We build forestry attachments in small series for contractors who thin young stands and roadsides for fuel wood. They need an accumulating felling head for a forestry crane: it fells small trees, keeps them upright in a bunch, and lays the bunch on a pile.

1. Fell softwood up to 250 mm thick in one go, close to the ground, in 2 s at most. If you shear it, allow 95 kN for the cut. The wood is chipped, so the cut face need not be clean.
2. Grip stems from 50 mm up. Keep the felled ones while taking the next, up to a bunch of 250 kg.
3. Lay the bunch from upright to flat, and turn it 150° each way.
4. Hang from the crane's link: 25 mm pin, 73 mm wide eye.
5. Live on the crane's supply: 200 bar, relief at 230 bar, 70 l/min, load-sensing, which feeds the head only on an electric demand signal. A separate small service is free for turning. Couplings on the boom are G1/2 and G3/8.
6. Work from eight cab buttons at 24 V behind a 7.5 A fuse.
7. Keep hold of the bunch when the stop button is pressed.
8. Weigh no more than 650 kg complete. Stand no more than 1,600 mm from underside to crane pin, and no more than 1,500 mm wide when fully open, to pass between standing trees.
9. Stand stones, mud, frost and knocks. Electrics to IP65.
10. Let the driver change cutting edges and valves in the forest with hand tools.
11. 60 heads a year, at a middle price: cheaper to run matters more than cheapest to buy.
12. We have the usual shop of our trade: machining, plate work, welding, grinding and paint. Foundries, forges, heat treaters, platers, moulders and hydraulic dealers are within reach.

# The design

**Cutting among stones**

The cut decides most of this head. A chain saw leaves a clean face, which nobody needs here. A 10 cm³ saw motor at 7,000 rev/min would take the whole 70 l/min, and its chain would run among stones. I choose a shear.

A single blade against a fixed anvil would sweep some 44°, and the frame would have to hold the anvil against 95 kN at 411 mm, or 39 kNm. Two arms swing 22° each, and one cylinder lies crosswise between their tails, so its force closes on itself. The middle of a 250 mm stem in the seat is 411 mm in front of the pivots, so each arm needs 39 kNm.

A 100 mm bore at 200 bar pushes with 157 kN. Its lever is shortest with the shear shut, 267 mm, and still gives 42 kNm. The 220 mm stroke takes 1.73 l, or 1.5 s at 70 l/min.

Each pivot carries 95 + 157 = 252 kN. The blade works low, so the sole takes about 167 kN of it and the deck 85 kN. Hence a 20 mm sole with R95 eyes under a 15 mm deck. The pins are 70 mm thick, in 70 mm long bronze bushes; the lower bush sees about 215,000 / (70 × 70) = 44 MPa. These bushes work at the ground, so they get dust seals.

Nothing yet makes the arms move together: the one in softer wood would run ahead. A timing link joins 150 mm cranks on the two arms. With one arm blocked at 230 bar it takes about 360 kN, which is 257 MPa in its 56 × 25 mm waist.

The blades are 12 mm wear steel, each held by nine M12 screws from below. Their edges lie 4 mm apart in height and pass by 6 to 7.5 mm. They reach 337 mm out from the seat, so a stem in front of the bunch can still be cut.

**Keeping the bunch while taking the next stem**

One pair of jaws would have to let go of the bunch to take a new stem. So there are two pairs: jaws that grip the stem being cut, and collecting arms above them that hold the bunch. Posts of their own would set the pairs side by side and widen the head. I stack them on one 35 mm pin each side, 556 mm apart, through three brackets.

Each jaw has a 50 mm cylinder on a 105 mm lever. The lever is worst at the shut end, 47 mm effective, and gives 39.3 kN × 0.0473 m = 1.9 kNm. The whole 250 kg hung on one tine's tip asks 2.45 kN × 0.515 m = 1.3 kNm. I don't time the jaws: each runs on until it meets wood, which suits an uneven bunch. The left tines are nested between the right ones so that they can pass.

The collecting arms carry slim fingers that fold up to 88° one way. When an arm withdraws, its fingers fold past the new stem, and a torsion spring straightens them behind it. Going the other way, a heel on the finger meets a stud. The 40 mm cylinders close at a reduced 140 bar, to spare the fingers and the 52 mm arm tubes. At the worst end each still presses about 2.7 kN at the tips. With friction of 0.3 on both sides of the bunch, that holds 2 × 0.3 × 5.4 = 3.2 kN against 2.45 kN. Wet bark may be worse. Below 0.23 the bunch would slip on plain edges. So a groove 5 mm deep is milled along the inner edge of each finger and along the seat in the two upper brackets, and leaves two sharp ridges to bite through the bark. They run level, along the finger, or they would catch in the bunch when it withdraws. On the fingers they start 65 mm out, as the plain edge before them rests on the stud when the finger is folded. Their hold has to be proved on wet stems at twice the weight.

**Hanging in front of nothing**

Tall stems have to pass the rotator. The hanger therefore reaches forward over the column from a tilt pin behind it, and its nose stays 93 mm behind the seat. A 70 mm cylinder tilts the head through just over 90°. It pulls with 60.9 kN on at least 84 mm, or 5.1 kNm. The head itself, some 490 kg hanging up to 0.45 m off the pin, asks about 2.2 kNm. A 6 m bunch tips the other way, with its middle up to 2.2 m off the pin: 2.45 kN × 2.2 m = 5.4 kNm. Against that the cylinder pushes, with 77 kN on at least 84 mm, or 6.5 kNm.

The rotator is bought, with end stops at 150° each way, because the hoses go round it. The middle of a flat 6 m bunch lies about 1.9 m off its axis, which makes 250 × (6² / 12 + 1.9²) = 1,650 kg m², so its 900 Nm turns the bunch at no more than 0.55 rad/s².

**Plate, bar and sixty heads a year**

At 60 a year, patterns and dies for castings or forgings would have few parts to pay for them. The structure is S355 plate, laser cut and welded, with tubes and bosses turned from hollow bar. The column is two bent 6 mm halves with a seam in front; tabs on the upper brackets set their height in slots. Bores are finished in line after welding, so weld distortion doesn't reach the pins, and shim packs take up the scatter between the forks.

I make the cylinders in the shop. The strokes are 159, 185, 186 and 220 mm, and each is the end stop of its joint; a stock stroke would need separate stops. Barrels are S355 tube, honed after welding. Glands and pistons are ductile iron, rods chromed 42CrMo4. Pins are 42CrMo4 too, each kept by a welded flag and one screw.

**Oil, wires and the stop button**

One drilled steel block carries four solenoid valves behind the column's front, where stems can't reach them. A screwed hatch over a 196 × 340 mm opening gives a straight driver access, and a valve comes out forward.

The jaws share their lines, and so do the collecting arms. Without a valve of its own, one cylinder could push oil into its partner, so each has a holding valve on its cap port. Opening the shear drives more oil out of the cap side than goes in, so a throttle limits the inflow to 50 l/min and the return to 73, within the valves' 80.

Four coils at 1.25 A and the 0.8 A demand signal make 5.8 A. Diodes on a small board in the junction box make that signal from whichever button is pressed. The supply hoses hang free for 1.6 m and need about 1.3 m at the rotator's stops.

**Putting it together**

The shear arms, link and cylinder are joined on the bench, slid in from behind and pinned; the blades follow from below. Then come the valve panel, jaws and collecting arms with their post pins, the cylinders, and the hanger with its rotator. Hoses and cables go last. Pivots are greased through nipples.

**Against the brief**

- 250 mm in one cut: to be tested. The cylinder gives 42 kNm against 39 at the worst end, but friction in seals and pivots can use up most of that margin. If it stalls, the bore must grow. The sole's eyes reach an estimated 244 MPa. Expect about 30% less in hardwood. Close to the ground: met, the edges pass 15 and 19 mm above the sole's underside.
- 2 s: not shown under load. It takes 1.5 s at full flow and 1.7 s at the 130 mm/s that I count on, but the full cut needs 39 / 42 × 200 = 186 bar. The losses in hoses and valves have to be worked out against the 14 bar left, and the cut timed.
- Stems from 50 mm: met by the left jaw alone, which clamps down to 40 mm. The right one only reaches stems of about 75 mm.
- 250 kg bunch: to be tested. In dry bark the grip carries the weight by calculation, but the middle of a flat 6 m bunch lies 2.6 m beyond the upper tines. That levers on the grip with 6.4 kNm, which jaws and fingers have to share. How much each takes has to be worked out before release.
- Upright to flat: missed with a tall bunch, met for the tilt joint. The head hangs freely from the crane's pin, so a tall bunch makes it lean; how far is to be tested. By the weights a 6 m bunch won't stay upright: its 250 kg, 1.63 m above the pin, nearly cancel the head's 490 kg, 0.94 m below. The crane's link needs disc brakes on both pins: the bunch stands 0.36 m in front, which asks 2.45 × 0.36 = 0.9 kNm at rest, and more when the crane jerks. Tilted halfway, the bunch is 1.7 m in front and the head's middle roughly 0.35 m behind, which asks 2.45 × 1.7 − 4.8 × 0.35 = 2.5 kNm. Brakes sized for the upright bunch slip there and let it sink ahead of the cylinder; how fast is to be tested. What torque the crane's jerks add, and whether the buyer's link takes such brakes, has to be worked out with him.
- 150° each way: met, by the rotator's end stops.
- Crane link: met for the 25 mm pin, not yet for the eye. The rotator's ears are drawn 73 mm apart, which leaves a 73 mm eye no play; the gap has to be settled with the rotator's maker.
- Oil supply and couplings: met. The cylinders work at 200 bar or less, the shear's valves pass 80 l/min against 70, and the boom plate carries G1/2 and G3/8.
- Eight buttons, 7.5 A: met, 5.8 A with one coil of each valve on.
- Grip kept on stop: met by the holding valves; leakage to be tested.
- 650 kg: met by estimate. I budgeted 497 kg with the rotator; the pieces add up to about 566 kg, and the first head must be weighed. Brakes, arm and bow have to fit in the 84 kg left.
- 1,600 mm high: met, 1,368 mm to the crane pin. 1,500 mm wide: met for the steel, about 1,330 mm over the open shear. The free supply hoses miss it: above the column they bow out to about 0.95 m from the centre on one side, and can catch on a tree. A sprung arm on the boom must hold them within 1,500 − 665 = 835 mm, with length enough at the rotator's stops. Its reach, spring and fixing have to be worked out on the buyer's boom.
- IP65: the junction box is rated IP66; the assembled wiring is to be tested.
- Stones, mud, frost and knocks: missed for the hoses above the head, which nothing yet keeps stems off; the rest is to be tested.
- Field service: met for blades, by nine screws from below, and for valves, through the hatch.
- Middle price and cheap running: not costed. Both the price at 60 a year and the wear of blades and bushes have to be worked out before release.

Some weak spots stay open. A 250 bar knock that falls on one finger's tip brings the arm tube to about its yield point. With the cylinder square to its lever, that tip takes 31.4 kN × 0.095 m / 0.33 m = 9 kN. Beside the groove this makes about 490 MPa in the ridges and 380 MPa in the finger's back, past the yield of S355, so the finger may stay slightly bent. Stronger steel, or a lower setting of the arms' holding valves, has to bring finger and tube below yield. Of the bushes, only the shear's have dust seals; the others need them too, unless a run in mud shows that grease keeps it out. The outer hose guard is held by its hoses alone, and needs a strap at each end. A tall bunch can still be swung into the boom or the hoses, so the driver has to watch it. Watching isn't enough: a steel bow on the boom, itself within the 835 mm, has to keep stems off the hoses. Its shape and fixing have to be worked out on the buyer's boom too.

The brakes, arm and bow aren't in the model that follows, and no head is released before they are fitted and tested, and the ridges proved.

design.py (build123d, millimetres) builds the pieces and their assembly, and ends with product, the parts list, where each made piece names the folder of its shop programs. Its other words: bodies: what moves as one, the first standing still; joins: how the copies of a body hold; joints: a tree, each at 0 in the pose drawn; stops: copies that meet at the end of a range; loops: pins that close a linkage; springs: their two ends; cables: drawn only; order: each copy with the way it comes from, and how far; show: about six seconds of the product at work; stands: false if it is held, hung or bolted down; mounted: what a wall, door or bench holds; part_of: the larger machine; carries: the load of its use; yearly: how many are made in a year; spec: the ratings, loads, sizes and flows of such a product; drives: what moves each axis; tools: tool points with their payload. Part 1 of 4:

FILE: design.py
"""Accumulating felling head: a two-arm shear, two jaws and two collecting arms on a tilting column under a rotator."""

import math
from dataclasses import dataclass

from build123d import *


# The head faces -y. Heights count from the underside of the sole; angles in plan count from +x and hold for the right side.
# An outline is a list of (x, y, r) anticlockwise: a belt drawn tight round these circles; r < 0 is a hollow, r = 0 a corner.
TRAVEL, SCREW_TRAVEL = 700, 70  # how far pieces come from in assembly
RAM_SWING = 30  # a bound on the swing of the cylinders and the link; their levers decide the true one

# Fits
LEAD = 1  # lead-in chamfer of bores, pins and tubes
RUN = 0.06  # off a pin or rod that runs in an H7 bore
BUSH_CLOSES = 0.75  # the share of its interference that a bush's bore loses when it is pressed in
SEAT_PRESS = 0.04  # off the bored seat of a spherical bearing
SLIP = 0.4  # round a tube or stud in a cut hole that it is welded into
END_PLAY = 0.5  # at each thrust flange
SHIM, TILT_SHIM = 2, 1.5  # DIN 988 packs, made up on assembly from nothing to twice this: they take out the scatter of the welded forks
GROOVE_W, GROOVE_DEPTH, DUST_SEAL = 3, 1, 4  # grease grooves along the bushes, and the section of the shear's dust seals
G38, G38_PITCH = 16.66, 1.337  # ISO 228 G3/8
G12, G12_PITCH = 20.96, 1.814  # ISO 228 G1/2
NIPPLE_M = 6  # DIN 71412 grease nipple

# Plate
SHEET, THIN, WALL, RIB, PLATE, STOUT, HEAVY = 4, 6, 8, 10, 12, 15, 20

# Column
COLUMN_HALF, COLUMN_FRONT, COLUMN_BACK, COLUMN_TOP = 130, 110, 445, 995
COLUMN_BEND = 14  # inside radius of the front corners
COLUMN_INSIDE = COLUMN_HALF - THIN
SHOULDER_R = 60  # top rear corner
HOOD_END, HOOD_NARROWS = 860, 933  # the hood's lower edge at the back, and where it narrows between the tilt ears
BACK_TOP = 470  # upper edge of the back plate
STEP_Y = 230  # the column stands on the bottom bracket before this and on the deck behind it
DECK_Z = 184
DECK_TOP = DECK_Z + STOUT
DRAIN_D = 40
FOOT, FOOT_R, VENT_D = 120, 16, 8.5  # square tube between sole and bottom bracket
SPINE_BACK = 300
BULKHEAD_Z, BULKHEAD_FRONT, BULKHEAD_SIDE, BULKHEAD_BACK = (304, 430), 40, 30, 180  # their heights, and the rim round their window
TIE_Y, TIE_W, TIE_Z = 275, 60, 872  # across the column, where the top bracket's horns end
FLANGE_W, FLANGE_Z, FLANGE_TAPER, FLANGE_END = 50, (400, 930), 130, 12  # along the column's open back
HATCH_Z, HATCH_W, HATCH_H, HATCH_R, HATCH_M = 654, 196, 340, 20, 6  # the opening in the front, behind the stems
HATCH_LAP, HATCH_SCREWS = (10, 19), (30, 80)  # at the sides and at the ends; x of the screws along both ends
SIDE_HOLE_AT, SIDE_HOLE_D = (175, 900), 14  # in both sides, above the top bracket

# Posts and their brackets
POST_X, POST_PIN_D, POST_EYE_R = 278, 35, 38
BOTTOM_Z, MIDDLE_Z, TOP_Z = 150, 442, 853
SEAT_Y, SEAT_R = 72, 300  # the hollow that the stems lie in
GRIP_DEPTH, GRIP_LAND, GRIP_START = 5, 0.5, 65  # a groove along the seat and the fingers leaves two ridges that bite through bark; on a finger it starts clear of the stud
TAB_X, TAB_W = 55, 30  # tabs in slots of the column's front set the brackets' heights
HORN_Y, HORN_R = 285, 8  # the brackets reach back along the column
POST_BOSS_D, MIDDLE_BOSS_H, TOP_BOSS_H = 65, 44, 12
GREASE_WAY_D, GREASE_WAY_Z = 4, -38  # from the nipple on a post to its top bush

# Shear. An arm's own x runs along its beam from the pivot, its own y toward the tail.
SHEAR_X, SHEAR_Y, SHEAR_PIN_D, SHEAR_EYE_R = 222, 358, 70, 78
SOLE_EYE_R, SOLE_EYE_OUT = 95, 12  # the sole takes most of the cut, so its eyes are deeper outside the pins
BEAM_SHUT, SHEAR_POSE = -33, 9  # the beam's angle with the shear shut, and how far it stands open
HUB_D, HUB_Z, HUB_H = 110, 23, 156
FLOOR_TOP = HUB_Z + PLATE
LID_Z, RIB_TOP, TAIL_Z = 104, 178, 165
BEAM_START, FRONT_RIB_Y, REAR_RIB_Y = 72, -88, 80
FRONT_RIB_START, FRONT_RIB_END, REAR_RIB_END, RIB_R, RIB_RISE = 48, 430, 345, 70, 14
CELL_END, CELL_R, RIB_STEP, BEAM_LID_END = 160, 35, 200, 300  # a closed cell at the beam's root takes the tail plate's moment down to the floor
BOX_CORNER, BOX_FRONT, BOX_FRONT_ANGLE, BOX_END_ANGLE, BOX_INNER_ANGLE = (432, -290), 325, 186, 111, 102
FACET_FRONT, FACET_END, FACET_Z = 50, 205, 42  # where the sloping corner meets the box's edges
NOTCH_START, NOTCH_Z, NOTCH_BACK = 95, 58, 40
SKID_W, SKID_NOSE, SKID_TAIL, SKID_R, SKID_SLOPE = 72, -25, 184, 40, 8
TAIL, TAIL_ANGLE, TAIL_R, TAIL_PIN_D, TAIL_BOSS_D, TAIL_BOSS_H = 295, 98, 53, 50, 70, 47
WAIST_AT, WAIST_R = (290, 320), 220  # the floor's hollow between beam and tail
TAIL_GUARD = ((318, 102, 12), (185, 222, 25))  # the tail plate's outer corners
TAIL_WINDOW = ((50, 135, 20), (175, 135, 15), (25, 205, 15))
CRANK, CRANK_ANGLES, CRANK_R, CRANK_ROOT_R = 150, (250, 154), 45, 68  # timing link pins on the right and the left arm
# With one arm blocked and the cylinder stalled at the relief pressure, the link takes 360 kN: 260 MPa in its waist.
LINK_EYE_R, LINK_HALF, LINK_THICK, LINK_BLEND, LINK_NIPPLE = 58, 28, 25, 100, 110
BLADE_OVERLAP, BLADE_TIP_Y, BLADE_HEEL_Y, WEDGE = 6, -265, 105, 30  # the edges with the shear shut; they reach a second stem in front of the bunch
EDGE_Z = (4, 8)  # the right edge passes under the left one; their bevels would meet at an overlap of 15
BEAK_W, BEAK_ROOT, BEAK_R = 30, (125, -180), 150  # the blade's front runs out to the tip of its edge
BLADE_BACK_Y, BLADE_THROAT, BLADE_ROOT_X, BLADE_SIDE, BLADE_R = -108, (50, -260), 85, 290, 30
BLADE_M, BLADE_PITCH, BLADE_FIRST = 12, 56, 130  # ISO 10642 screws
BLADE_ROWS = ((-240, 5), (-140, 4))  # y and number of screws
BACKING_W, BACKING_L = 25, 180  # takes the blade's thrust
SUNK_HEAD = 2.24  # ISO 10642 head, in diameters

# Jaws. A tine's own x points from the post to its tip.
JAW_POSE = (207, 215)  # where the right and the left tips point
JAW_TUBE_D, JAW_TUBE_H = 65, 270
TINE_Z = ((170, 415), (195, 358))  # right pair, and the left pair nested in it
OUTER_TINE = ((0, 0, 50), (290, -120, -235), (505, 2, 10), (282, -8, 230), (226, -60, 280))
INNER_HOLLOW, INNER_CROWN = (325, -90, -180), (250, -110, 300)  # shut, the left tines clamp a stem of 40 in the seat
INNER_TINE = ((0, 0, 46), INNER_HOLLOW, (485, 16, 10), (288, -20, 205), INNER_CROWN)
SHORT_TINE = ((0, 0, 46), INNER_HOLLOW, (402, 85, 10), (215, 32, 155), INNER_CROWN)  # the lower left one ends short of the right jaw's web
WEB_ANGLE, WEB_L, WEB_H, WEB_TOE, WEB_R = 61, 140, 70, 5, 250
WEB_HOLLOW = (64, 70, -55)  # in the upper webs: the other jaw's tip passes through it, however the jaws stand
JAW_LEVER, JAW_LEVER_ANGLE, JAW_LUG_Z, LUG_R = 105, 160, (252, 335), 30
LUG_ROOT_R, LUG_HEEL = 50, 4  # a lug takes half the tube in its fork
LUG_BOSS_D, LUG_BOSS_H = 52, 33
SMALL_PIN_D, FORK = 25, 30  # cylinder pins, and the gap that their eyes work in
JAW_RAM_Z = JAW_LUG_Z[0] + HEAVY + FORK / 2
JAW_ANCHOR, YOKE_BACK, YOKE_HORN_Y = (170, 455), 492, 412

# Collecting arms. An arm's own x points from the post to the finger hinge, a finger's from the hinge to its tip.
ARM_POSE, ARM_WITHDRAWN = (252, 224), 270  # the fingers fold while the arm withdraws
ARM_TUBE_D, ARM_TUBE_H = 52, 333
ARM_REACH, ARM_ROOT_R, ARM_END_R = 126, 38, 30
ARM_PLATE_Z, ARM_STAGGER = 519, 32  # the left fingers stand higher, to pass the right ones
ARM_LEVER, ARM_LEVER_ANGLE, ARM_RAM_Z = 95, 130, 655
ARM_ANCHOR = (170, 410)
ANCHOR_FRONT, ANCHOR_TOE, ANCHOR_HOLLOW = 200, 4, (-3, -48, -15)  # its lugs run forward as ribs on the column's wall, clear of the cylinder
FINGER_PIN_D, FINGER_TUBE_D, FINGER_TUBE_H, FINGER_INSET = 20, 38, 237, 2
FINGER_ANGLE, FINGER_L, FINGER_ROOT_R, FINGER_TIP_R, FINGER_BACK = -36, 222, 32, 9, (170, 609, -600)
KEY_FLAT, KEY_M, KEY_SCREW = 16.5, 8, 12  # one finger of a pair sits on a flat under a set screw, and comes off for a new spring
HEEL_L, HEEL_R, HEEL_ANGLE = 74, 15, 206
HEEL_BLEND = 20  # where the heel leaves the root
STUD_D, STUD_H, STUD_REACH, STUD_LOBE_R = 28, 22, 65, 28  # the one-way stop, and the plate round it
WIRE_D, COIL_R, COIL_PITCH, COIL_Z, COIL_TURNS = 5, 23, 5.5, -40, 10
LEG_L, HOOK_R, HOOK_L, EYE_ANGLE, SPRING_PRELOAD = 135, 10, 2, 180, 50
PEG_M, PEG_L = 6, 16  # ISO 4762 screw through the keeper
KEEPER_D, KEEPER_H, KEEPER_RIM_D, KEEPER_RIM = 14, 7.5, 25, 3  # in the spring's eye

# Tilt and hanger, in (y, z)
TILT_Y, TILT_Z, TILT_PIN_D, TILT_EYE_R = 570, 880, 40, 50
EAR_FRONT, EAR_Z = 330, 830
TILT_LEVER, TILT_LEVER_ANGLE, TILT_RAM_PIN_D, TILT_LUG_R, TILT_FORK = 130, 35, 35, 40, 36
TILT_ANCHOR, TILT_LUG_TOP = (540, 392), 438
HANGER_INSIDE, HANGER_TOP, HANGER_NOSE, HANGER_PLATE_END = 91, 1100, 165, 478
HANGER_GLAND_Y, CAB_GLAND_M, LEAD_GLAND_M, GLAND_THREAD_PITCH = 452, 20, 12, 1.5
HANGER_TUBE_D, HANGER_TUBE_H = 70, 210
CHEEK_CURVES = ((185, 1056, 20), (365, 885, -155), (520, 900, 200))  # nose, throat and back
HANGER_BACK_L, HANGER_BACK_SLOPE = 190, -14
BUFFER_X, BUFFER_Y, BUFFER_D, BUFFER_H, BUFFER_M, BUFFER_STUD, STOP_W = 45, 185, 40, 40, 8, 10, 40
ROTATOR_Y, NECK_D, NECK_BORE, NECK_H, STUB_D, STUB_END = 310, 206, 135, 65, 60, 1050
ROTATOR_PCD, ROTATOR_M, ROTATOR_SCREWS, ROTATOR_SWING, ROTATOR_TORQUE = 173, 16, 6, 150, 900  # flange of 3 t rotators
ROTOR_FLANGE, ROTOR_D, ROTOR_H, STATOR_D, STATOR_H = 32, 110, 100, 200, 125
CRANE_PIN_D, CRANE_GAP, CRANE_EAR, CRANE_EYE_Z, CRANE_EYE_R = 25, 73, 20, 170, 32  # crane link eye
DOG_R, DOG_H = 124, 30  # the rotator's own end stops
PAD_X, PAD_W, PAD_H, PAD_Z, ROTATOR_PORTS = 108, 110, 60, 40, ((-25, 35), (25, 35))

# Coupling plate, screwed to the crane's boom
PANEL_AT, PANEL_HALF, PANEL_RIM, PANEL_M, PANEL_HOLES, PANEL_TOP = (380, 500, 1700), 115, 32, 10, ((-30, 75), (30, 75)), (55, 95)
SUPPLY_COUPLINGS, ROTATOR_COUPLINGS, SOCKET_Y = (90, 45), (-90, -45), 0

# Valve block, behind the rear guard
BLOCK_X, BLOCK_DEEP, BLOCK_H, BLOCK_Z = (-102, 118), 102, 70, 742
STATIONS = {"tilt": -75, "jaws": -25, "arms": 25, "shear": 75}
VALVE_AB, VALVE_PT, VALVE_PORT_D, VALVE_M = 8.75, 10.4, 6.5, 5  # ISO 4401-03 face, from the middle of its ports; B is the upper one
VALVE_BOLTS = [(15.5, -21.5), (-15.5, -21.5), (16.25, 19), (-16.25, 19)]
ORIFICES, ORIFICE_AT = {"tilt": 2, "jaws": 2.5, "arms": 2}, 26  # in the P ways: they set the speeds
GALLERIES, GALLERY_D, GALLERY_END = ((38, 14), (70, -18)), 16, -90  # depth and height of P and T: a 27 spanner goes round either inlet
WORK_PORT_DEPTH, WORK_D, PORT_THREAD, PORT_DRILL = 16, 8, 14, 17
BLOCK_M, BLOCK_HOLES = 8, ((-50, 1), (50, 1), (-50, 20), (50, 20))
GUARD_HALF, GUARD_Z, GUARD_M, GUARD_HOLES = 122, (443, 895), 8, ((-80, 457), (80, 457), (-80, 878), (80, 878))
GUARD_SLOT_HALF, GUARD_SLOT_H, GUARD_SLOT_OFF = 90, 60, 60
GUARD_NECK, GUARD_SHOULDER = 106, 822  # narrower between the tilt ears
CLIP_Z, CLIP_M, CLIP_REACH, CLIP_W, CLIP_BAND = 846, 6, 17, 15, 2  # DIN 3016 clip on the cab cable
INLET_NOTCH, INLET_X, INLET_RISE, INLET_BEND = (358, 702, 778), 170, 113, 26
GUIDE_Z, GUIDE_EYE, GUIDE_HOLE, GUIDE_ROOT = 835, (245, 535), 66, (470, 520)

# Junction box and board, on the rear guard
JBOX_W, JBOX_H, JBOX_DEEP, JBOX_WALL, JBOX_LID, JBOX_Z = 176, 120, 56, 3, 4, 554
JBOX_LID_HOLES, JBOX_FEET, JBOX_M = (81, 53), (96, 40), 5
GLAND_PITCH, GLAND_ROWS, MOUTH_OFF, COILS = 19, (22, 42), 28, 8  # the lead glands stand in two rows; the cab gland in line with the terminals
BOARD_W, BOARD_H, BOARD_T, BOARD_Z, BOARD_HOLES, BOARD_HOLE_D = 162, 46, 1.6, 22, ((70, -17), (57, 16), (19, 16)), 3.2
BOARD_R, TERMINAL_Y, TERMINAL_MOUTH = 2, 16, 21  # corners; the terminals' pins and wire mouths, from the board's middle
VOLTS, COIL_WATTS, DEMAND_WATTS = 24, 30, 20

# Hoses and cables, outside diameters. The hoses are compact two-wire ones of half the standard bend radius.
SUPPLY_D, SHEAR_HOSE_D, HOSE_D, CAB_CABLE_D, LEAD_D = 25, 19, 13, 12, 5
WRAP_BORE, WRAP_WALL, WRAP_PITCH, WRAP_GAP = 54, 1.5, 36, 4
PILOT_D, PILOT_LEAD = 9, 45  # from a cylinder's rod port to its holding valve
BEND = 3.4  # radius of a bend, in diameters


@dataclass(frozen=True)
class Bush:
    bore: float
    outside: float
    length: float
    flange_d: float
    flange: float
    press: float  # over its H7 seat
    grooves: int
    seal: float = 0

    @property
    def turned_bore(self):
        return round(self.bore + BUSH_CLOSES * self.press, 2)


SHEAR_BUSH = Bush(SHEAR_PIN_D, 84, 70, 100, 2.5, 0.09, 8, DUST_SEAL)  # 43 MPa in the lower one at the rated cut
POST_BUSH = Bush(POST_PIN_D, 41, 40, 50, 2, 0.07, 4)
FINGER_BUSH = Bush(FINGER_PIN_D, 26, 25, 32, 2, 0.06, 4)
TILT_BUSH = Bush(TILT_PIN_D, 48, 40, 64, 2, 0.07, 4)


@dataclass(frozen=True)
class Flag:
    """The keeper that is welded on a pin's spigot and screwed to the lug."""
    name: str
    spigot: float
    thick: float
    root_r: float
    end_r: float
    reach: float
    m: int
    screw: int


SMALL_FLAG = Flag("Small flag", 16, THIN, 17, 11, 32, 8, 16)
LARGE_FLAG = Flag("Large flag", 28, WALL, 28, 16, 54, 12, 20)
SPIGOT_PROUD = 4
CLEARANCE = {4: 4.5, 5: 5.5, 6: 6.6, 8: 9, 10: 11, 12: 13.5, 16: 17.5}  # ISO 273 medium


@dataclass(frozen=True)
class Pin:
    name: str
    d: float
    length: float
    flag: Flag


SHEAR_PIN = Pin("Shear pin", SHEAR_PIN_D, DECK_TOP - 1, LARGE_FLAG)
TAIL_PIN = Pin("Tail pin", TAIL_PIN_D, TAIL_Z + PLATE - HUB_Z, LARGE_FLAG)
POST_PIN = Pin("Post pin", POST_PIN_D, TOP_Z + STOUT - BOTTOM_Z, SMALL_FLAG)
FORK_PIN = Pin("Fork pin", SMALL_PIN_D, FORK + 2 * PLATE, SMALL_FLAG)
LUG_PIN = Pin("Lug pin", SMALL_PIN_D, JAW_LUG_Z[1] + HEAVY - JAW_LUG_Z[0], SMALL_FLAG)
FINGER_PIN = Pin("Finger pin", FINGER_PIN_D, FINGER_TUBE_H + 2 * (FINGER_BUSH.flange + END_PLAY + STOUT), SMALL_FLAG)
TILT_PIN = Pin("Tilt pin", TILT_PIN_D, 2 * COLUMN_INSIDE, LARGE_FLAG)
LEVER_PIN = Pin("Lever pin", TILT_RAM_PIN_D, 2 * (HANGER_INSIDE + PLATE), SMALL_FLAG)
ANCHOR_PIN = Pin("Anchor pin", TILT_RAM_PIN_D, TILT_FORK + 2 * PLATE, SMALL_FLAG)
LINK_PIN = Pin("Link pin", TILT_RAM_PIN_D, PLATE + TILT_FORK + HEAVY, SMALL_FLAG)


@dataclass(frozen=True)
class Eye:
    """A weld-on cylinder eye and its ISO 12240-1 spherical plain bearing."""
    name: str
    pin: float
    seat: float
    outer_w: float
    inner_w: float
    inner_d: float
    r: float
    foot: float
    foot_w: float
    thick: float

    @property
    def bore(self):
        return round(self.seat - SEAT_PRESS, 2)


EYE_NIPPLE = -30  # to one side, where a grease gun reaches it
SMALL_EYE = Eye("Small", SMALL_PIN_D, 42, 16, 29, 30, 32, 35, 30, HEAVY)
TILT_EYE = Eye("Tilt", TILT_RAM_PIN_D, 55, 20, 35, 41, 40, 43, 40, 25)
SHEAR_EYE = Eye("Shear", TAIL_PIN_D, 75, 28, 35, 56, 54, 55, 64, 25)


@dataclass(frozen=True)
class Port:
    """A weld-on port boss and the banjo fitting that goes in it."""
    name: str
    thread: float
    pitch: float
    d: float
    h: float
    spigot: float
    way: float
    hose: float
    banjo_d: float
    banjo_h: float
    tail: float


SMALL_PORT = Port("Small", G38, G38_PITCH, 26, 22, 10, 6, HOSE_D, 26, 22, 45)
LARGE_PORT = Port("Large", G12, G12_PITCH, 32, 24, 14, 10, SHEAR_HOSE_D, 31, 28, 50)
PORT_SPIGOT_H, PORT_CONE = 3, 5

# Inside the cylinders
CAP_SPIGOT, CAP_NOSE, CAP_PORT, ROD_PORT, NOSE_GAP = 4, 14, 14, 2, 3
# Caps and eyes are welded right through: a cap over its spigot as backing, an eye down to the nose of the rod's cone.
ROOT_FACE, ROD_NOSE, DEEPEST_WELD, BEVEL_SLOPE = 1, 8, 12, 0.6
GLAND_NOSE, GLAND_LAND, GLAND_THREAD, GLAND_IN, GLAND_FLANGE = 10, 26, 43, 47, 8  # from the gland's inner end
RING_AT, RING_W, RING_CORD, RING_DEPTH, BACK_UP = 13, 4.2, 3, 2.5, 1.4
STUB_RING_W, STUB_CORD, STUB_DEPTH, STUB_RIM = 3, 2, 1.5, 2  # the O-ring between rod and piston, and the land on each side of it
STUB_LAND = STUB_RING_W + 2 * STUB_RIM
ROD_SEAL_AT, WIPER_W = 35, 5
PISTON_SEAL_W, PISTON_SEAL_DEPTH, PISTON_PLAY = 6.3, 5, 0.1
MOUTH_THREAD, MOUTH_DEPTH, MOUTH_CONE, RELIEF_W = 21, 25, 3, 4
SPANNER_DEPTH = 5


@dataclass(frozen=True)
class Ram:
    """A double-acting cylinder. Its own z runs from the base pin to the rod pin."""
    name: str
    bore: float
    outside: float
    rod: float
    stroke: float
    shortest: float
    cap: float
    piston: float
    gland_m: float
    rod_m: float
    pitch: float
    seal: float
    spanner: float
    eye: Eye
    port: Port
    speed: float
    bar: float

    @property
    def barrel(self):
        return CAP_NOSE + self.piston + self.stroke + GLAND_IN

    @property
    def ends(self):
        return self.shortest, self.shortest + self.stroke

    @property
    def rod_length(self):
        return self.shortest - 2 * self.eye.foot - self.cap - CAP_NOSE - 1

    @property
    def ports(self):
        return CAP_PORT, self.barrel - GLAND_IN + ROD_PORT

    @property
    def cap_weld(self):
        return (self.outside - self.bore) / 2 - ROOT_FACE

    @property
    def eye_weld(self):
        return min((self.rod - ROD_NOSE) / 2, DEEPEST_WELD)

    @property
    def seal_w(self):
        return self.seal + 3

    @property
    def stub(self):
        return self.rod_m + 1

    @property
    def thread_end(self):
        return self.piston - 1 - STUB_LAND - RELIEF_W

    @property
    def relief(self):
        return 1.6 * self.pitch

    @property
    def spanner_r(self):
        return (self.outside + self.rod + 2 * self.seal) / 4

    @property
    def piston_spanner_r(self):
        return (self.bore + self.rod_m) / 4


BAR, RELIEF, ARM_BAR = 200, 230, 140  # working pressure, the crane's relief valve, and the reducing valve in the collecting arms' closing line
JAW_RAM = Ram("Jaw", 50, 60, 28, 185, 374, 10, 28, 54, 20, 1.5, 4, 6, SMALL_EYE, SMALL_PORT, 150, BAR)
ARM_RAM = Ram("Arm", 40, 50, 25, 159, 342, 10, 22, 44, 16, 1.5, 3, 5, SMALL_EYE, SMALL_PORT, 150, ARM_BAR)
TILT_RAM = Ram("Tilt", 70, 82, 32, 186, 395, 12, 30, 75, 22, 1.5, 4, 8, TILT_EYE, SMALL_PORT, 80, BAR)
SHEAR_RAM = Ram("Shear", 100, 115, 56, 220, 474, 18, 40, 105, 42, 2, 5, 10, SHEAR_EYE, LARGE_PORT, 130, BAR)


def polar(length, angle, start=(0, 0)):
    return start[0] + length * math.cos(math.radians(angle)), start[1] + length * math.sin(math.radians(angle))


def turned(point, angle):
    return polar(point[1], angle + 90, polar(point[0], angle))


def both_sides(*spots):
    """The spots of the right side, then their mirror images in the opposite order."""
    return [*spots, *((-x, *rest) for x, *rest in reversed(spots))]


def four(x, y):
    return [(x, y), (-x, y), (-x, -y), (x, -y)]


def on_shear_arm(x, y):
    """Where a point of the head lies on the right arm, with the shear shut."""
    return turned((x - SHEAR_X, y - SHEAR_Y), -BEAM_SHUT)


def lever_angles(pivot, anchor, lever, ram):
    """The direction of the anchor, and how far the lever points off it, with the cylinder right in and right out."""
    apart, toward = math.dist(pivot, anchor), math.degrees(math.atan2(anchor[1] - pivot[1], anchor[0] - pivot[0]))
    return [(toward, math.degrees(math.acos((apart ** 2 + lever ** 2 - reach ** 2) / (2 * apart * lever)))) for reach in ram.ends]


# Places and ranges that follow from the sizes. The cylinders' strokes end every move.
JAW_OPEN, JAW_SHUT = (toward - off + 360 - JAW_LEVER_ANGLE for toward, off in lever_angles((POST_X, 0), JAW_ANCHOR, JAW_LEVER, JAW_RAM))
ARM_OPEN, ARM_SHUT = (toward - off + 360 - ARM_LEVER_ANGLE for toward, off in lever_angles((POST_X, 0), ARM_ANCHOR, ARM_LEVER, ARM_RAM))
TILT_DOWN, TILT_UP = (TILT_LEVER_ANGLE - toward - off for toward, off in lever_angles((TILT_Y, TILT_Z), TILT_ANCHOR, TILT_LEVER, TILT_RAM))
SHEAR_OPEN, SHEAR_SHUT = (math.degrees(math.acos((reach / 2 - SHEAR_X) / TAIL)) - TAIL_ANGLE - BEAM_SHUT - SHEAR_POSE for reach in SHEAR_RAM.ends)
TAIL_AT = polar(TAIL, TAIL_ANGLE)
TAIL_SCREW_ANGLE, LINK_SCREW_ANGLE, POST_SCREW_ANGLE, DECK_SCREW_ANGLE = 330, 180, 130, 180
YOKE_SCREW_ANGLE, ANCHOR_SCREW_ANGLE, FINGER_SCREW_ANGLE, TILT_LUG_SCREW_ANGLE, CHEEK_SCREW_ANGLE = 160, 140, 150, 210, 125
BOX_INNER_CORNER = polar(BOX_FRONT, BOX_FRONT_ANGLE, BOX_CORNER)
BLADE_SCREWS = [(BLADE_FIRST + k * BLADE_PITCH, y) for y, count in BLADE_ROWS for k in range(count)]
BLADE_EDGE = [on_shear_arm(-BLADE_OVERLAP / 2, y) for y in (BLADE_HEEL_Y, BLADE_TIP_Y)]
CRANK_AT = [polar(CRANK, angle) for angle in CRANK_ANGLES]
LINK_ENDS = [(side * (SHEAR_X + x), SHEAR_Y + y) for side, (x, y) in zip((1, -1), (turned(c, BEAM_SHUT + SHEAR_POSE) for c in CRANK_AT))]
LINK_L = math.dist(*LINK_ENDS)
STUD_ANGLE = HEEL_ANGLE + math.degrees(math.asin((HEEL_R + STUD_D / 2) / STUD_REACH))
STUD_AT = polar(STUD_REACH, FINGER_ANGLE + STUD_ANGLE, (ARM_REACH, 0))
FINGER_FOLD = 360 - STUD_ANGLE - math.degrees(math.acos((FINGER_ROOT_R - FINGER_TIP_R) / FINGER_L) - math.acos((FINGER_ROOT_R + STUD_D / 2) / STUD_REACH))
HOOK_Z = COIL_Z + COIL_TURNS * COIL_PITCH
PEG_Z = HOOK_Z + HOOK_R + HOOK_L
SPRING_ANGLE = 90 - FINGER_ANGLE + math.degrees(math.asin((COIL_R + ARM_TUBE_D / 2 + WIRE_D / 2) / ARM_REACH))
PEG_ANGLE = SPRING_ANGLE + math.degrees(math.asin((KEEPER_D / 2 + WIRE_D / 2 - HOOK_R) / COIL_R))
PEG_HOLE = FINGER_TUBE_H / 2 + PEG_Z
HUB_NIPPLE, JAW_NIPPLE, ARM_NIPPLE, FINGER_NIPPLE, HANGER_NIPPLE = HUB_H / 2, JAW_TUBE_H / 2, ARM_TUBE_H * 2 / 3, FINGER_TUBE_H / 4, HANGER_TUBE_H / 4
TILT_LEVER_AT = polar(TILT_LEVER, TILT_LEVER_ANGLE, (TILT_Y, TILT_Z))
ROTATOR_HOLES = [polar(ROTATOR_PCD / 2, 360 / ROTATOR_SCREWS * (k + 0.5)) for k in range(ROTATOR_SCREWS)]
HATCH_HOLES = [(x, HATCH_Z + way * (HATCH_H + HATCH_LAP[1]) / 2) for x in HATCH_SCREWS for way in (1, -1)]
LINK_NIPPLES = [(0, LINK_NIPPLE), (LINK_L, LINK_NIPPLE + 180)]
BOARD_SCREWS = both_sides(*BOARD_HOLES)
GLAND_X = [(k - (COILS - 1) / 2) * GLAND_PITCH for k in range(COILS)]
LEAD_GLANDS = [(x, GLAND_ROWS[k % 2]) for k, x in enumerate(GLAND_X)]


def box_side(along, out):
    """A point of the shear arm, measured along its end wall from the corner and out from the wall's inner face."""
    return polar(out, BOX_END_ANGLE - 90, polar(along, BOX_END_ANGLE, BOX_CORNER))


def box_front(along, out):
    """The same for its front wall."""
    return polar(out, BOX_FRONT_ANGLE + 90, polar(along, BOX_FRONT_ANGLE, BOX_CORNER))


def along_side(y, out):
    """How far along the end wall a line at that distance from it reaches y."""
    return (y - box_side(0, out)[1]) / math.sin(math.radians(BOX_END_ANGLE))


BOX_END = along_side(FRONT_RIB_Y, WALL)
BOX_INNER = (FRONT_RIB_Y - BOX_INNER_CORNER[1]) / math.sin(math.radians(BOX_INNER_ANGLE))
FACET_POINTS = [Vector(*BOX_CORNER, FACET_Z), Vector(*box_side(FACET_END, 0), LID_Z), Vector(*box_front(FACET_FRONT, 0), LID_Z)]
FACET_PLANE = Plane(FACET_POINTS[0], FACET_POINTS[1] - FACET_POINTS[0], (FACET_POINTS[1] - FACET_POINTS[0]).cross(FACET_POINTS[2] - FACET_POINTS[0]))


# Sketches and features that many pieces share

def outline(circles):
    """The face inside a belt round these circles."""
    normals = []
    for (x0, y0, r0), (x1, y1, r1) in zip(circles, [*circles[1:], circles[0]]):
        normals.append(math.degrees(math.atan2(y1 - y0, x1 - x0) - math.acos((r0 - r1) / math.hypot(x1 - x0, y1 - y0))))
    with BuildSketch() as sketch:
        with BuildLine():
            for k, (x, y, r) in enumerate(circles):
                comes, leaves, (*ahead, ahead_r) = normals[k - 1], normals[k], circles[(k + 1) % len(circles)]
                if r:
                    turn = (leaves - comes) % 360 - (360 if r < 0 else 0)
                    ThreePointArc(*(polar(r, comes + turn * share, (x, y)) for share in (0, 0.5, 1)))
                Line(polar(r, leaves, (x, y)), polar(ahead_r, leaves, ahead))
        make_face()
    return sketch.sketch


def shape(*corners, plane=Plane.XY):
    """A polygon; a corner given as (x, y, r) is rounded."""
    with BuildSketch(plane) as sketch:
        with BuildLine():
            Polyline(*(corner[:2] for corner in corners), close=True)
        make_face()
        for x, y, r in (corner for corner in corners if len(corner) == 3):
            fillet(sketch.vertices().sort_by_distance((x, y, 0))[0], r)
    return sketch.sketch


def plate(sketch, thick):
    extrude(sketch, thick, dir=(0, 0, 1))


def lathe(*corners):
    """Revolves a half section, given as (radius, z), about z."""
    revolve(shape(*corners, plane=Plane.XZ), Axis.Z)


def holes(d, *spots):
    with Locations(*spots):
        Hole(d / 2)


def pin_bores(part, d, *spots):
    """Through bores with a lead-in at both ends."""
    holes(d, *spots)
    chamfer([e for e in part.edges().filter_by(GeomType.CIRCLE) if e.is_closed and abs(2 * e.radius - d) < 1e-6], LEAD)


def drilled(at, way, d, depth, point=True):
    """A blind hole of that full depth from at, which ends in the drill's point."""
    axis, tip = Plane(at, z_dir=way), d / 2 / math.tan(math.radians(59)) if point else 0
    section = Plane(axis.origin, axis.x_dir, -axis.y_dir)
    revolve(shape((0, -1), (d / 2, -1), (d / 2, depth), (0, depth + tip), plane=section), Axis(at, way), mode=Mode.SUBTRACT)


def tapped(at, way, m, pitch, thread, depth):
    drilled(at, way, m, thread, point=False)
    drilled(at, way, tap_drill(m, pitch), depth)


def tap_drill(m, pitch):
    return round((m - pitch) * 10) / 10


def thread_core(m, pitch):
    return m - 1.082 * pitch


def flag_hole(flag, pin_at, angle):
    holes(flag.m, polar(flag.reach, angle, pin_at))


def grip_groove(thick, plane):
    """The section of the groove in a plate's edge; the plane's own x points into the plate, its y up."""
    low, high = GRIP_LAND, thick - GRIP_LAND
    return shape((-1, low - 1), (GRIP_DEPTH, low + GRIP_DEPTH), (GRIP_DEPTH, high - GRIP_DEPTH), (-1, high + 1), plane=plane)


def tube_section(d, bore, length, edge=LEAD):
    inner, outer = bore / 2, d / 2
    return ((inner + LEAD, 0), (outer - edge, 0), (outer, edge), (outer, length - edge), (outer - edge, length),
            (inner + LEAD, length), (inner, length - LEAD), (inner, LEAD))


def nipple_hole(d, bore, z, angle=0, at=(0, 0)):
    """Tapped through one wall of a tube."""
    drilled((*polar(d / 2, angle, at), z), (*polar(-1, angle), 0), NIPPLE_M, (d - bore) / 2 + 2, point=False)


def hexagon(flats, z, height, mode=Mode.ADD):
    with BuildSketch(Plane.XY.offset(z)) as sketch:
        RegularPolygon(flats / 2, 6, major_radius=False)
    extrude(sketch.sketch, height, mode=mode)


def rod_of(at, way, d, length, mode=Mode.ADD):
    with BuildSketch(Plane(at, z_dir=way)) as sketch:
        Circle(d / 2)
    extrude(sketch.sketch, length, mode=mode)


# Frame

def make_sole():
    with BuildPart() as sole:
        nose, waist = (FOOT / 2 - 5, COLUMN_FRONT + 15, 15), (FOOT / 2 + 90, STEP_Y - 40, -80)
        plate(outline(both_sides(nose, waist, (SHEAR_X + SOLE_EYE_OUT, SHEAR_Y, SOLE_EYE_R))), HEAVY)
        pin_bores(sole, SHEAR_PIN_D, *both_sides((SHEAR_X, SHEAR_Y)))
        holes(VENT_D, *both_sides((FOOT / 4, STEP_Y - FOOT / 2)))
    return sole.part


def make_foot():
    with BuildPart() as foot:
        with BuildSketch():
            RectangleRounded(FOOT, FOOT, FOOT_R)
            RectangleRounded(FOOT - 2 * WALL, FOOT - 2 * WALL, FOOT_R - WALL, mode=Mode.SUBTRACT)
        extrude(amount=BOTTOM_Z - HEAVY)
    return foot.part


def make_spine():
    with BuildPart() as spine:
        plate(shape((STEP_Y, HEAVY), (SPINE_BACK, HEAVY), (SPINE_BACK, DECK_Z - FOOT, 20), (SHEAR_Y, DECK_Z - 20, 20), (SHEAR_Y, DECK_Z), (STEP_Y, DECK_Z)), PLATE)
    return spine.part


def make_deck():
    with BuildPart() as deck:
        plate(outline(both_sides((COLUMN_HALF, STEP_Y + 10, 10), (SHEAR_X, SHEAR_Y, SHEAR_EYE_R), (COLUMN_HALF, COLUMN_BACK, 10))), STOUT)
        pin_bores(deck, SHEAR_PIN_D, *both_sides((SHEAR_X, SHEAR_Y)))
        holes(LARGE_FLAG.m, *both_sides(polar(LARGE_FLAG.reach, DECK_SCREW_ANGLE, (SHEAR_X, SHEAR_Y))))
        holes(DRAIN_D, *both_sides((COLUMN_HALF / 2, SHEAR_Y)))
    return deck.part


def bracket_outline(back):
    return outline([*both_sides((POST_X, 0, POST_EYE_R), back), (0, SEAT_Y - SEAT_R, -SEAT_R)])


def column_room(front, back, corner=None):
    """The column's outside from front to back, with room to slide a plate over it."""
    half, r = COLUMN_HALF + SLIP / 2, [corner] if corner else []
    return shape((-half, front, *r), (half, front, *r), (half, back), (-half, back))


def make_bottom_bracket():
    with BuildPart() as bracket:
        plate(bracket_outline((COLUMN_HALF, STEP_Y - STOUT, STOUT)), STOUT)
        pin_bores(bracket, POST_PIN_D, *both_sides((POST_X, 0)))
    return bracket.part


def make_post_bracket():
    with BuildPart() as bracket:
        plate(bracket_outline((COLUMN_HALF + HORN_R, HORN_Y - HORN_R, HORN_R)), STOUT)
        section = Plane((SEAT_R, SEAT_Y - SEAT_R, 0), (1, 0, 0), (0, -1, 0))
        revolve(grip_groove(STOUT, section), Axis((0, SEAT_Y - SEAT_R, 0), (0, 0, 1)), mode=Mode.SUBTRACT)
        extrude(column_room(COLUMN_FRONT, COLUMN_BACK, COLUMN_BEND + THIN), STOUT, dir=(0, 0, 1), mode=Mode.SUBTRACT)
        with Locations(*both_sides((TAB_X, COLUMN_FRONT, 0))):
            Box(TAB_W, THIN, STOUT, align=(Align.CENTER, Align.MIN, Align.MIN))
        pin_bores(bracket, POST_PIN_D, *both_sides((POST_X, 0)))
        holes(SMALL_FLAG.m, *both_sides(polar(SMALL_FLAG.reach, POST_SCREW_ANGLE, (POST_X, 0))))
    return bracket.part


def column_side(front, notched):
    """The side of the column in (y, z), from y = front."""
    y, low, high = INLET_NOTCH
    notch = [(COLUMN_BACK, low), (y, low, 12), (y, high, 12), (COLUMN_BACK, high)] if notched else []
    return shape((front, BOTTOM_Z + STOUT), (STEP_Y, BOTTOM_Z + STOUT), (STEP_Y, DECK_TOP), (COLUMN_BACK, DECK_TOP), *notch,
                 (COLUMN_BACK, COLUMN_TOP, SHOULDER_R), (front, COLUMN_TOP))


def front_openings():
    """The hatchway and the brackets' slots, measured across from the seam and up."""
    with BuildSketch() as openings:
        with Locations((0, HATCH_Z)):
            RectangleRounded(HATCH_W, HATCH_H, HATCH_R)
        with Locations(*[(TAB_X, z + STOUT / 2) for z in (MIDDLE_Z, TOP_Z)]):
            Rectangle(TAB_W + SLIP, STOUT + SLIP / 2)
    return openings.sketch


def column_half(notched):
    """One side and half of the front, which a seam joins to the other half; its own z points out of the side."""
    with BuildPart() as column:
        extrude(shape((COLUMN_FRONT, -COLUMN_HALF), (COLUMN_FRONT + THIN, -COLUMN_HALF), (COLUMN_FRONT + THIN, -THIN, COLUMN_BEND), (COLUMN_BACK + 1, -THIN),
                      (COLUMN_BACK + 1, 0), (COLUMN_FRONT, 0, COLUMN_BEND + THIN), plane=Plane.XZ), COLUMN_TOP + 1, dir=(0, 1, 0))
        extrude(column_side(COLUMN_FRONT - 1, notched), COLUMN_HALF + 1, both=True, mode=Mode.INTERSECT)
        extrude(Plane((COLUMN_FRONT, 0, -COLUMN_HALF), (0, 0, 1), (-1, 0, 0)) * front_openings(), THIN, both=True, mode=Mode.SUBTRACT)
        for x, z in HATCH_HOLES:
            drilled((COLUMN_FRONT, z, x - COLUMN_HALF), (1, 0, 0), HATCH_M, THIN + 1, point=False)
        holes(SIDE_HOLE_D, SIDE_HOLE_AT)
    return column.part


def make_column_right():
    return column_half(notched=True)


def make_column_left():
    with BuildPart() as column:
        mirror(column_half(notched=False), Plane.XY)
    return column.part


def make_hatch():
    """Behind it a straight driver reaches every valve screw, coil plug and lid screw, and a valve comes out forward."""
    with BuildPart() as hatch:
        with BuildSketch():
            with Locations((0, HATCH_Z)):
                RectangleRounded(HATCH_W + 2 * HATCH_LAP[0], HATCH_H + 2 * HATCH_LAP[1], 12)
        extrude(amount=SHEET)
        holes(CLEARANCE[HATCH_M], *both_sides(*HATCH_HOLES))
    return hatch.part


def make_bulkhead():
    """Ties the column's walls together, and backs the tilt lugs and the horns of the middle bracket."""
    with BuildPart() as bulkhead:
        front, back, side = COLUMN_FRONT + THIN, COLUMN_BACK - RIB, COLUMN_INSIDE - BULKHEAD_SIDE
        plate(shape(*both_sides((COLUMN_INSIDE, front, COLUMN_BEND), (COLUMN_INSIDE, back))), WALL)
        extrude(shape(*both_sides((side, front + BULKHEAD_FRONT, 40), (side, back - BULKHEAD_BACK, 40))), WALL, dir=(0, 0, 1), mode=Mode.SUBTRACT)
    return bulkhead.part


def make_top_tie():
    """Ties the column's walls together above the valves, and backs the horns of the top bracket."""
    with BuildPart() as tie:
        plate(shape(*both_sides((COLUMN_INSIDE, -TIE_W / 2), (COLUMN_INSIDE, TIE_W / 2))), WALL)
    return tie.part


def make_flange():
    """Stiffens the back edge of a side against the collecting cylinder, and carries the tilt ear's pull."""
    with BuildPart() as flange:
        (low, high), end, wide = FLANGE_Z, COLUMN_INSIDE + FLANGE_END, COLUMN_INSIDE + FLANGE_W
        plate(shape((COLUMN_INSIDE, low), (end, low), (wide, low + FLANGE_TAPER, 60), (wide, high - FLANGE_TAPER, 60), (end, high), (COLUMN_INSIDE, high)), PLATE)
    return flange.part


def make_hood():
    with BuildPart() as hood:
        under, inside = COLUMN_TOP - WALL, COLUMN_BACK - WALL
        extrude(shape((COLUMN_FRONT, under), (inside, under, SHOULDER_R - WALL), (inside, HOOD_END), (COLUMN_BACK, HOOD_END),
                      (COLUMN_BACK, COLUMN_TOP, SHOULDER_R), (COLUMN_FRONT, COLUMN_TOP), plane=Plane.YZ), COLUMN_HALF, both=True)
        extrude(shape(*both_sides((COLUMN_INSIDE, COLUMN_FRONT + THIN, COLUMN_BEND), (COLUMN_INSIDE, COLUMN_BACK + 1))), COLUMN_TOP + 1, dir=(0, 0, 1), mode=Mode.INTERSECT)
        with Locations(*both_sides((COLUMN_INSIDE, COLUMN_BACK, HOOD_NARROWS))):
            Box(2 * STOUT, 4 * WALL, HOOD_NARROWS, align=(Align.CENTER, Align.CENTER, Align.MAX), mode=Mode.SUBTRACT)
        for x, z in GUARD_HOLES[2:]:
            drilled((x, COLUMN_BACK, z), (0, -1, 0), GUARD_M, 2 * WALL, point=False)
        for x, y in both_sides((BUFFER_X, BUFFER_Y)):
            drilled((x, y, COLUMN_TOP), (0, 0, -1), BUFFER_M, 2 * WALL, point=False)
    return hood.part


def make_back_plate():
    with BuildPart() as back:
        plate(shape(*both_sides((COLUMN_INSIDE, DECK_TOP), (COLUMN_INSIDE, BACK_TOP))), RIB)
        holes(GUARD_M, *GUARD_HOLES[:2])
    return back.part


def make_middle_boss():
    with BuildPart() as boss:
        lathe(*tube_section(POST_BOSS_D, POST_PIN_D, MIDDLE_BOSS_H))
    return boss.part


def make_top_boss():
    with BuildPart() as boss:
        lathe(*tube_section(POST_BOSS_D, POST_PIN_D, TOP_BOSS_H))
    return boss.part


def make_yoke():
    """Behind the column; carries the base pins of both jaw cylinders."""
    with BuildPart() as yoke:
        plate(outline(both_sides((COLUMN_HALF + 5, YOKE_HORN_Y + 7, 7), (*JAW_ANCHOR, LUG_R), (COLUMN_HALF - 30, YOKE_BACK - LUG_R, LUG_R))), PLATE)
        extrude(column_room(COLUMN_FRONT, COLUMN_BACK), PLATE, dir=(0, 0, 1), mode=Mode.SUBTRACT)
        pin_bores(yoke, SMALL_PIN_D, *both_sides(JAW_ANCHOR))
        holes(SMALL_FLAG.m, *both_sides(polar(SMALL_FLAG.reach, YOKE_SCREW_ANGLE, JAW_ANCHOR)))
    return yoke.part


def make_anchor_lug():
    """On the side of the column; carries the base pin of a collecting cylinder."""
    with BuildPart() as lug:
        wall, back = COLUMN_HALF - ARM_ANCHOR[0], COLUMN_BACK - ARM_ANCHOR[1]
        plate(outline([(wall, -ANCHOR_FRONT, 0), (wall + ANCHOR_TOE, -ANCHOR_FRONT, 0), ANCHOR_HOLLOW, (0, 0, LUG_R), (LUG_R - 12, back - 12, 12), (wall, back, 0)]), PLATE)
        pin_bores(lug, SMALL_PIN_D, (0, 0))
        flag_hole(SMALL_FLAG, (0, 0), ANCHOR_SCREW_ANGLE)
    return lug.part


def make_tilt_ear():
    with BuildPart() as ear:
        plate(outline([(EAR_FRONT + 20, EAR_Z + 20, 20), (TILT_Y, TILT_Z, TILT_EYE_R), (EAR_FRONT + 20, TILT_Z + TILT_EYE_R - 20, 20)]), STOUT)
        pin_bores(ear, TILT_PIN_D, (TILT_Y, TILT_Z))
        flag_hole(LARGE_FLAG, (TILT_Y, TILT_Z), 180)
    return ear.part


def make_tilt_lug():
    with BuildPart() as lug:
        low = JAW_RAM_Z + FORK / 2 + PLATE
        plate(outline([(COLUMN_BACK, low, 0), (YOKE_BACK - 5, low, 0), (*TILT_ANCHOR, TILT_LUG_R), (COLUMN_BACK, TILT_LUG_TOP, 0)]), PLATE)
        pin_bores(lug, TILT_RAM_PIN_D, TILT_ANCHOR)
        flag_hole(SMALL_FLAG, TILT_ANCHOR, TILT_LUG_SCREW_ANGLE)
    return lug.part


def make_hose_guide():
    with BuildPart() as guide:
        plate(outline([(COLUMN_INSIDE, GUIDE_ROOT[0], 0), (*GUIDE_EYE, GUIDE_HOLE / 2 + PLATE), (COLUMN_INSIDE, GUIDE_ROOT[1], 0)]), WALL)
        holes(GUIDE_HOLE, GUIDE_EYE)
    return guide.part


def make_rear_guard():
    """Carries the valve block and the junction box; its own x and y are the head's x and z."""
    with BuildPart() as guard:
        low, high = GUARD_Z
        plate(shape(*both_sides((GUARD_HALF, low, 12), (GUARD_HALF, GUARD_SHOULDER, 6), (GUARD_NECK, GUARD_SHOULDER, 6), (GUARD_NECK, high, 12))), THIN)
        with BuildSketch():
            with Locations((0, BLOCK_Z - GUARD_SLOT_OFF), (0, BLOCK_Z + GUARD_SLOT_OFF)):
                RectangleRounded(2 * GUARD_SLOT_HALF, GUARD_SLOT_H, 12)
        extrude(amount=THIN, mode=Mode.SUBTRACT)
        holes(CLIP_M, (CLIP_REACH, CLIP_Z))
        holes(CLEARANCE[GUARD_M], *GUARD_HOLES)
        holes(CLEARANCE[BLOCK_M], *[(x, BLOCK_Z + z) for x, z in BLOCK_HOLES])
        holes(JBOX_M, *[(x, JBOX_Z + z) for x, z in four(*JBOX_FEET)])
    return guard.part


# Shear

def make_arm_floor():
    with BuildPart() as floor:
        end = along_side(FRONT_RIB_Y + RIB, WALL)
        plate(outline([(*TAIL_AT, TAIL_R), (*CRANK_AT[1], CRANK_R), (*CRANK_AT[0], CRANK_R), (*box_front(BOX_FRONT, -NOTCH_BACK - 15), 15),
                       (*box_front(NOTCH_START + 15, -NOTCH_BACK + 15), -15), (*box_front(NOTCH_START, WALL), 0), (*box_front(0, WALL), 0), (*box_side(0, WALL), 0),
                       (*box_side(end, WALL), 0), (REAR_RIB_END - RIB_R, REAR_RIB_Y, RIB + WALL), (*WAIST_AT, -WAIST_R)]), PLATE)
        holes(HUB_D + SLIP, (0, 0))
        pin_bores(floor, TAIL_PIN_D, TAIL_AT)
        pin_bores(floor, LINK_PIN.d, *CRANK_AT)
        holes(BLADE_M, *BLADE_SCREWS)
    return floor.part


def make_hub():
    with BuildPart() as hub:
        lathe(*tube_section(HUB_D, SHEAR_BUSH.outside, HUB_H))
        nipple_hole(HUB_D, SHEAR_BUSH.outside, HUB_NIPPLE)
    return hub.part


def rib_outline(start, end):
    return shape((start, FLOOR_TOP), (end - RIB_R, FLOOR_TOP), (end, FLOOR_TOP + RIB_RISE, RIB), (end, RIB_TOP, RIB_R),
                 (RIB_STEP, RIB_TOP), (RIB_STEP, TAIL_Z), (start, TAIL_Z))


def make_front_rib():
    with BuildPart() as rib:
        plate(rib_outline(FRONT_RIB_START, FRONT_RIB_END), RIB)
    return rib.part


def make_rear_rib():
    with BuildPart() as rib:
        plate(rib_outline(BEAM_START, REAR_RIB_END), RIB)
    return rib.part


def make_beam_web():
    with BuildPart() as web:
        plate(shape((FRONT_RIB_Y + RIB, FLOOR_TOP), (REAR_RIB_Y, FLOOR_TOP), (REAR_RIB_Y, TAIL_Z), (FRONT_RIB_Y + RIB, TAIL_Z)), WALL)
    return web.part


def make_beam_lid():
    with BuildPart() as lid:
        plate(shape((CELL_END, FRONT_RIB_Y + RIB), (BEAM_LID_END, FRONT_RIB_Y + RIB), (BEAM_LID_END, REAR_RIB_Y), (CELL_END, REAR_RIB_Y)), WALL)
    return lid.part

def make_tail_plate():
    with BuildPart() as tail:
        root, inside = (0, FRONT_RIB_Y - THIN + SHEAR_EYE_R, SHEAR_EYE_R), FRONT_RIB_Y + RIB
        hollows = [(CELL_END + CELL_R, y, -CELL_R) for y in (inside + CELL_R, REAR_RIB_Y - CELL_R)]
        plate(outline([*TAIL_GUARD, (*TAIL_AT, TAIL_R), root, (RIB_STEP, FRONT_RIB_Y, 0), (RIB_STEP, inside, 0), *hollows,
                       (RIB_STEP, REAR_RIB_Y, 0), (RIB_STEP, REAR_RIB_Y + RIB, 0)]), PLATE)
        holes(HUB_D + SLIP, (0, 0))
        extrude(shape(*TAIL_WINDOW), PLATE, dir=(0, 0, 1), mode=Mode.SUBTRACT)
        pin_bores(tail, TAIL_PIN_D, TAIL_AT)
        flag_hole(LARGE_FLAG, TAIL_AT, TAIL_SCREW_ANGLE)
    return tail.part


def make_tail_boss():
    with BuildPart() as boss:
        lathe(*tube_section(TAIL_BOSS_D, TAIL_PIN_D, TAIL_BOSS_H))
    return boss.part


def make_box_front():
    with BuildPart() as wall:
        plate(shape((0, FLOOR_TOP), (NOTCH_START, FLOOR_TOP), (NOTCH_START, NOTCH_Z, 4), (BOX_FRONT, NOTCH_Z), (BOX_FRONT, LID_Z), (FACET_FRONT, LID_Z), (0, FACET_Z)), WALL)
    return wall.part


def make_box_end():
    with BuildPart() as wall:
        plate(shape((0, FLOOR_TOP), (BOX_END, FLOOR_TOP), (BOX_END, LID_Z), (FACET_END, LID_Z), (0, FACET_Z)), WALL)
    return wall.part


def make_box_inner():
    with BuildPart() as wall:
        plate(shape((0, NOTCH_Z), (NOTCH_BACK, FLOOR_TOP), (BOX_INNER, FLOOR_TOP), (BOX_INNER, LID_Z), (0, LID_Z)), WALL)
    return wall.part


def make_box_lid():
    with BuildPart() as lid:
        inner = polar(WALL, BOX_INNER_ANGLE + 90, polar(BOX_INNER, BOX_INNER_ANGLE, BOX_INNER_CORNER))
        plate(shape((*box_front(BOX_FRONT + WALL, WALL), WALL), box_front(FACET_FRONT, WALL), box_front(FACET_FRONT, 0), box_side(FACET_END, 0),
                    box_side(along_side(FRONT_RIB_Y, 0), 0), (inner[0], FRONT_RIB_Y)), WALL)
    return lid.part


def make_box_facet():
    with BuildPart() as facet:
        plate(shape(*[tuple(FACET_PLANE.to_local_coords(point))[:2] for point in FACET_POINTS]), WALL)
    return facet.part


def make_skid():
    with BuildPart() as skid:
        plate(shape((SKID_NOSE, 0, 6), (SKID_NOSE + 15, -SKID_W, SKID_R), (SKID_TAIL, -SKID_W), (BOX_END - 1, 0)), PLATE)
    return skid.part


def make_backing_bar():
    with BuildPart() as bar:
        plate(shape((0, 0), (BACKING_L, 0), (BACKING_L, BACKING_W), (0, BACKING_W)), PLATE)
    return bar.part


def make_link_lug():
    with BuildPart() as lug:
        plate(outline([(0, 0, CRANK_ROOT_R), (CRANK, 0, CRANK_R)]), HEAVY)
        holes(HUB_D + SLIP, (0, 0))
        pin_bores(lug, LINK_PIN.d, (CRANK, 0))
        flag_hole(SMALL_FLAG, (CRANK, 0), LINK_SCREW_ANGLE)
    return lug.part


def make_timing_link():
    with BuildPart() as link:
        near, far, out = LINK_BLEND, LINK_L - LINK_BLEND, LINK_HALF + LINK_BLEND
        plate(outline([(0, 0, LINK_EYE_R), (near, -out, -LINK_BLEND), (far, -out, -LINK_BLEND), (LINK_L, 0, LINK_EYE_R), (far, out, -LINK_BLEND), (near, out, -LINK_BLEND)]), LINK_THICK)
        pin_bores(link, TILT_EYE.bore, (0, 0), (LINK_L, 0))
        for x, angle in LINK_NIPPLES:
            nipple_hole(2 * LINK_EYE_R, TILT_EYE.seat, LINK_THICK / 2, angle, (x, 0))
    return link.part


def blade_outline():
    back = along_side(BLADE_BACK_Y, WALL - BACKING_W)
    beak = (*on_shear_arm(BEAK_W, BLADE_TIP_Y), BLADE_R), (*on_shear_arm(*BEAK_ROOT), BEAK_R)
    return shape(*BLADE_EDGE, *beak, (*box_side(back - BLADE_SIDE, WALL - BACKING_W), BLADE_R), (*box_side(back, WALL - BACKING_W), 10),
                 (BLADE_ROOT_X, BLADE_BACK_Y, BLADE_R), (*BLADE_THROAT, BLADE_R))


def blade_piece(edge_z):
    with BuildPart() as blade:
        plate(blade_outline(), PLATE)
        edge = Vector(*BLADE_EDGE[1]) - Vector(*BLADE_EDGE[0])
        across = Plane(Vector(*BLADE_EDGE[0], edge_z), Vector(0, 0, 1).cross(edge), edge)
        bevel = PLATE / math.tan(math.radians(WEDGE / 2))
        extrude(shape((0, 0), (bevel, PLATE), (-bevel, PLATE), (-bevel, -PLATE), (bevel, -PLATE), plane=across), 2 * edge.length, both=True, mode=Mode.SUBTRACT)
        with Locations(*[Location((x, y, 0), (180, 0, 0)) for x, y in BLADE_SCREWS]):
            CounterSinkHole(CLEARANCE[BLADE_M] / 2, SUNK_HEAD * BLADE_M / 2, counter_sink_angle=90)
    return blade.part


def make_blade_right():
    return blade_piece(EDGE_Z[0])


def make_blade_left():
    with BuildPart() as blade:
        mirror(blade_piece(EDGE_Z[1]), Plane.XZ)
    return blade.part


# Jaws

def make_jaw_tube():
    with BuildPart() as tube:
        lathe(*tube_section(JAW_TUBE_D, POST_BUSH.outside, JAW_TUBE_H))
        nipple_hole(JAW_TUBE_D, POST_BUSH.outside, JAW_NIPPLE)
    return tube.part


def tine_piece(circles):
    with BuildPart() as tine:
        plate(outline(circles), HEAVY)
        holes(JAW_TUBE_D + SLIP, (0, 0))
    return tine.part


def make_outer_tine():
    return tine_piece(OUTER_TINE)


def make_inner_tine():
    return tine_piece(INNER_TINE)


def make_short_tine():
    return tine_piece(SHORT_TINE)


def make_jaw_web():
    with BuildPart() as web:
        with BuildSketch():
            with BuildLine():
                Polyline((WEB_TOE, WEB_H), (0, WEB_H), (0, 0), (WEB_L, 0), (WEB_L, WEB_TOE))
                RadiusArc((WEB_L, WEB_TOE), (WEB_TOE, WEB_H), WEB_R)
            make_face()
        extrude(amount=PLATE, dir=(0, 0, 1))
    return web.part


def make_upper_web():
    with BuildPart() as web:
        plate(outline([(0, 0, 0), (WEB_L, 0, 0), (WEB_L, WEB_TOE, 0), WEB_HOLLOW, (WEB_TOE, WEB_H, 0), (0, WEB_H, 0)]), PLATE)
    return web.part


def make_jaw_lug():
    with BuildPart() as lug:
        plate(outline([(LUG_HEEL, LUG_ROOT_R, 0), (LUG_HEEL, -LUG_ROOT_R, 0), (JAW_LEVER, 0, LUG_R)]), HEAVY)
        holes(JAW_TUBE_D + SLIP, (0, 0))
        pin_bores(lug, SMALL_PIN_D, (JAW_LEVER, 0))
        flag_hole(SMALL_FLAG, (JAW_LEVER, 0), 180)
    return lug.part


def make_lug_boss():
    with BuildPart() as boss:
        lathe(*tube_section(LUG_BOSS_D, SMALL_PIN_D, LUG_BOSS_H))
    return boss.part
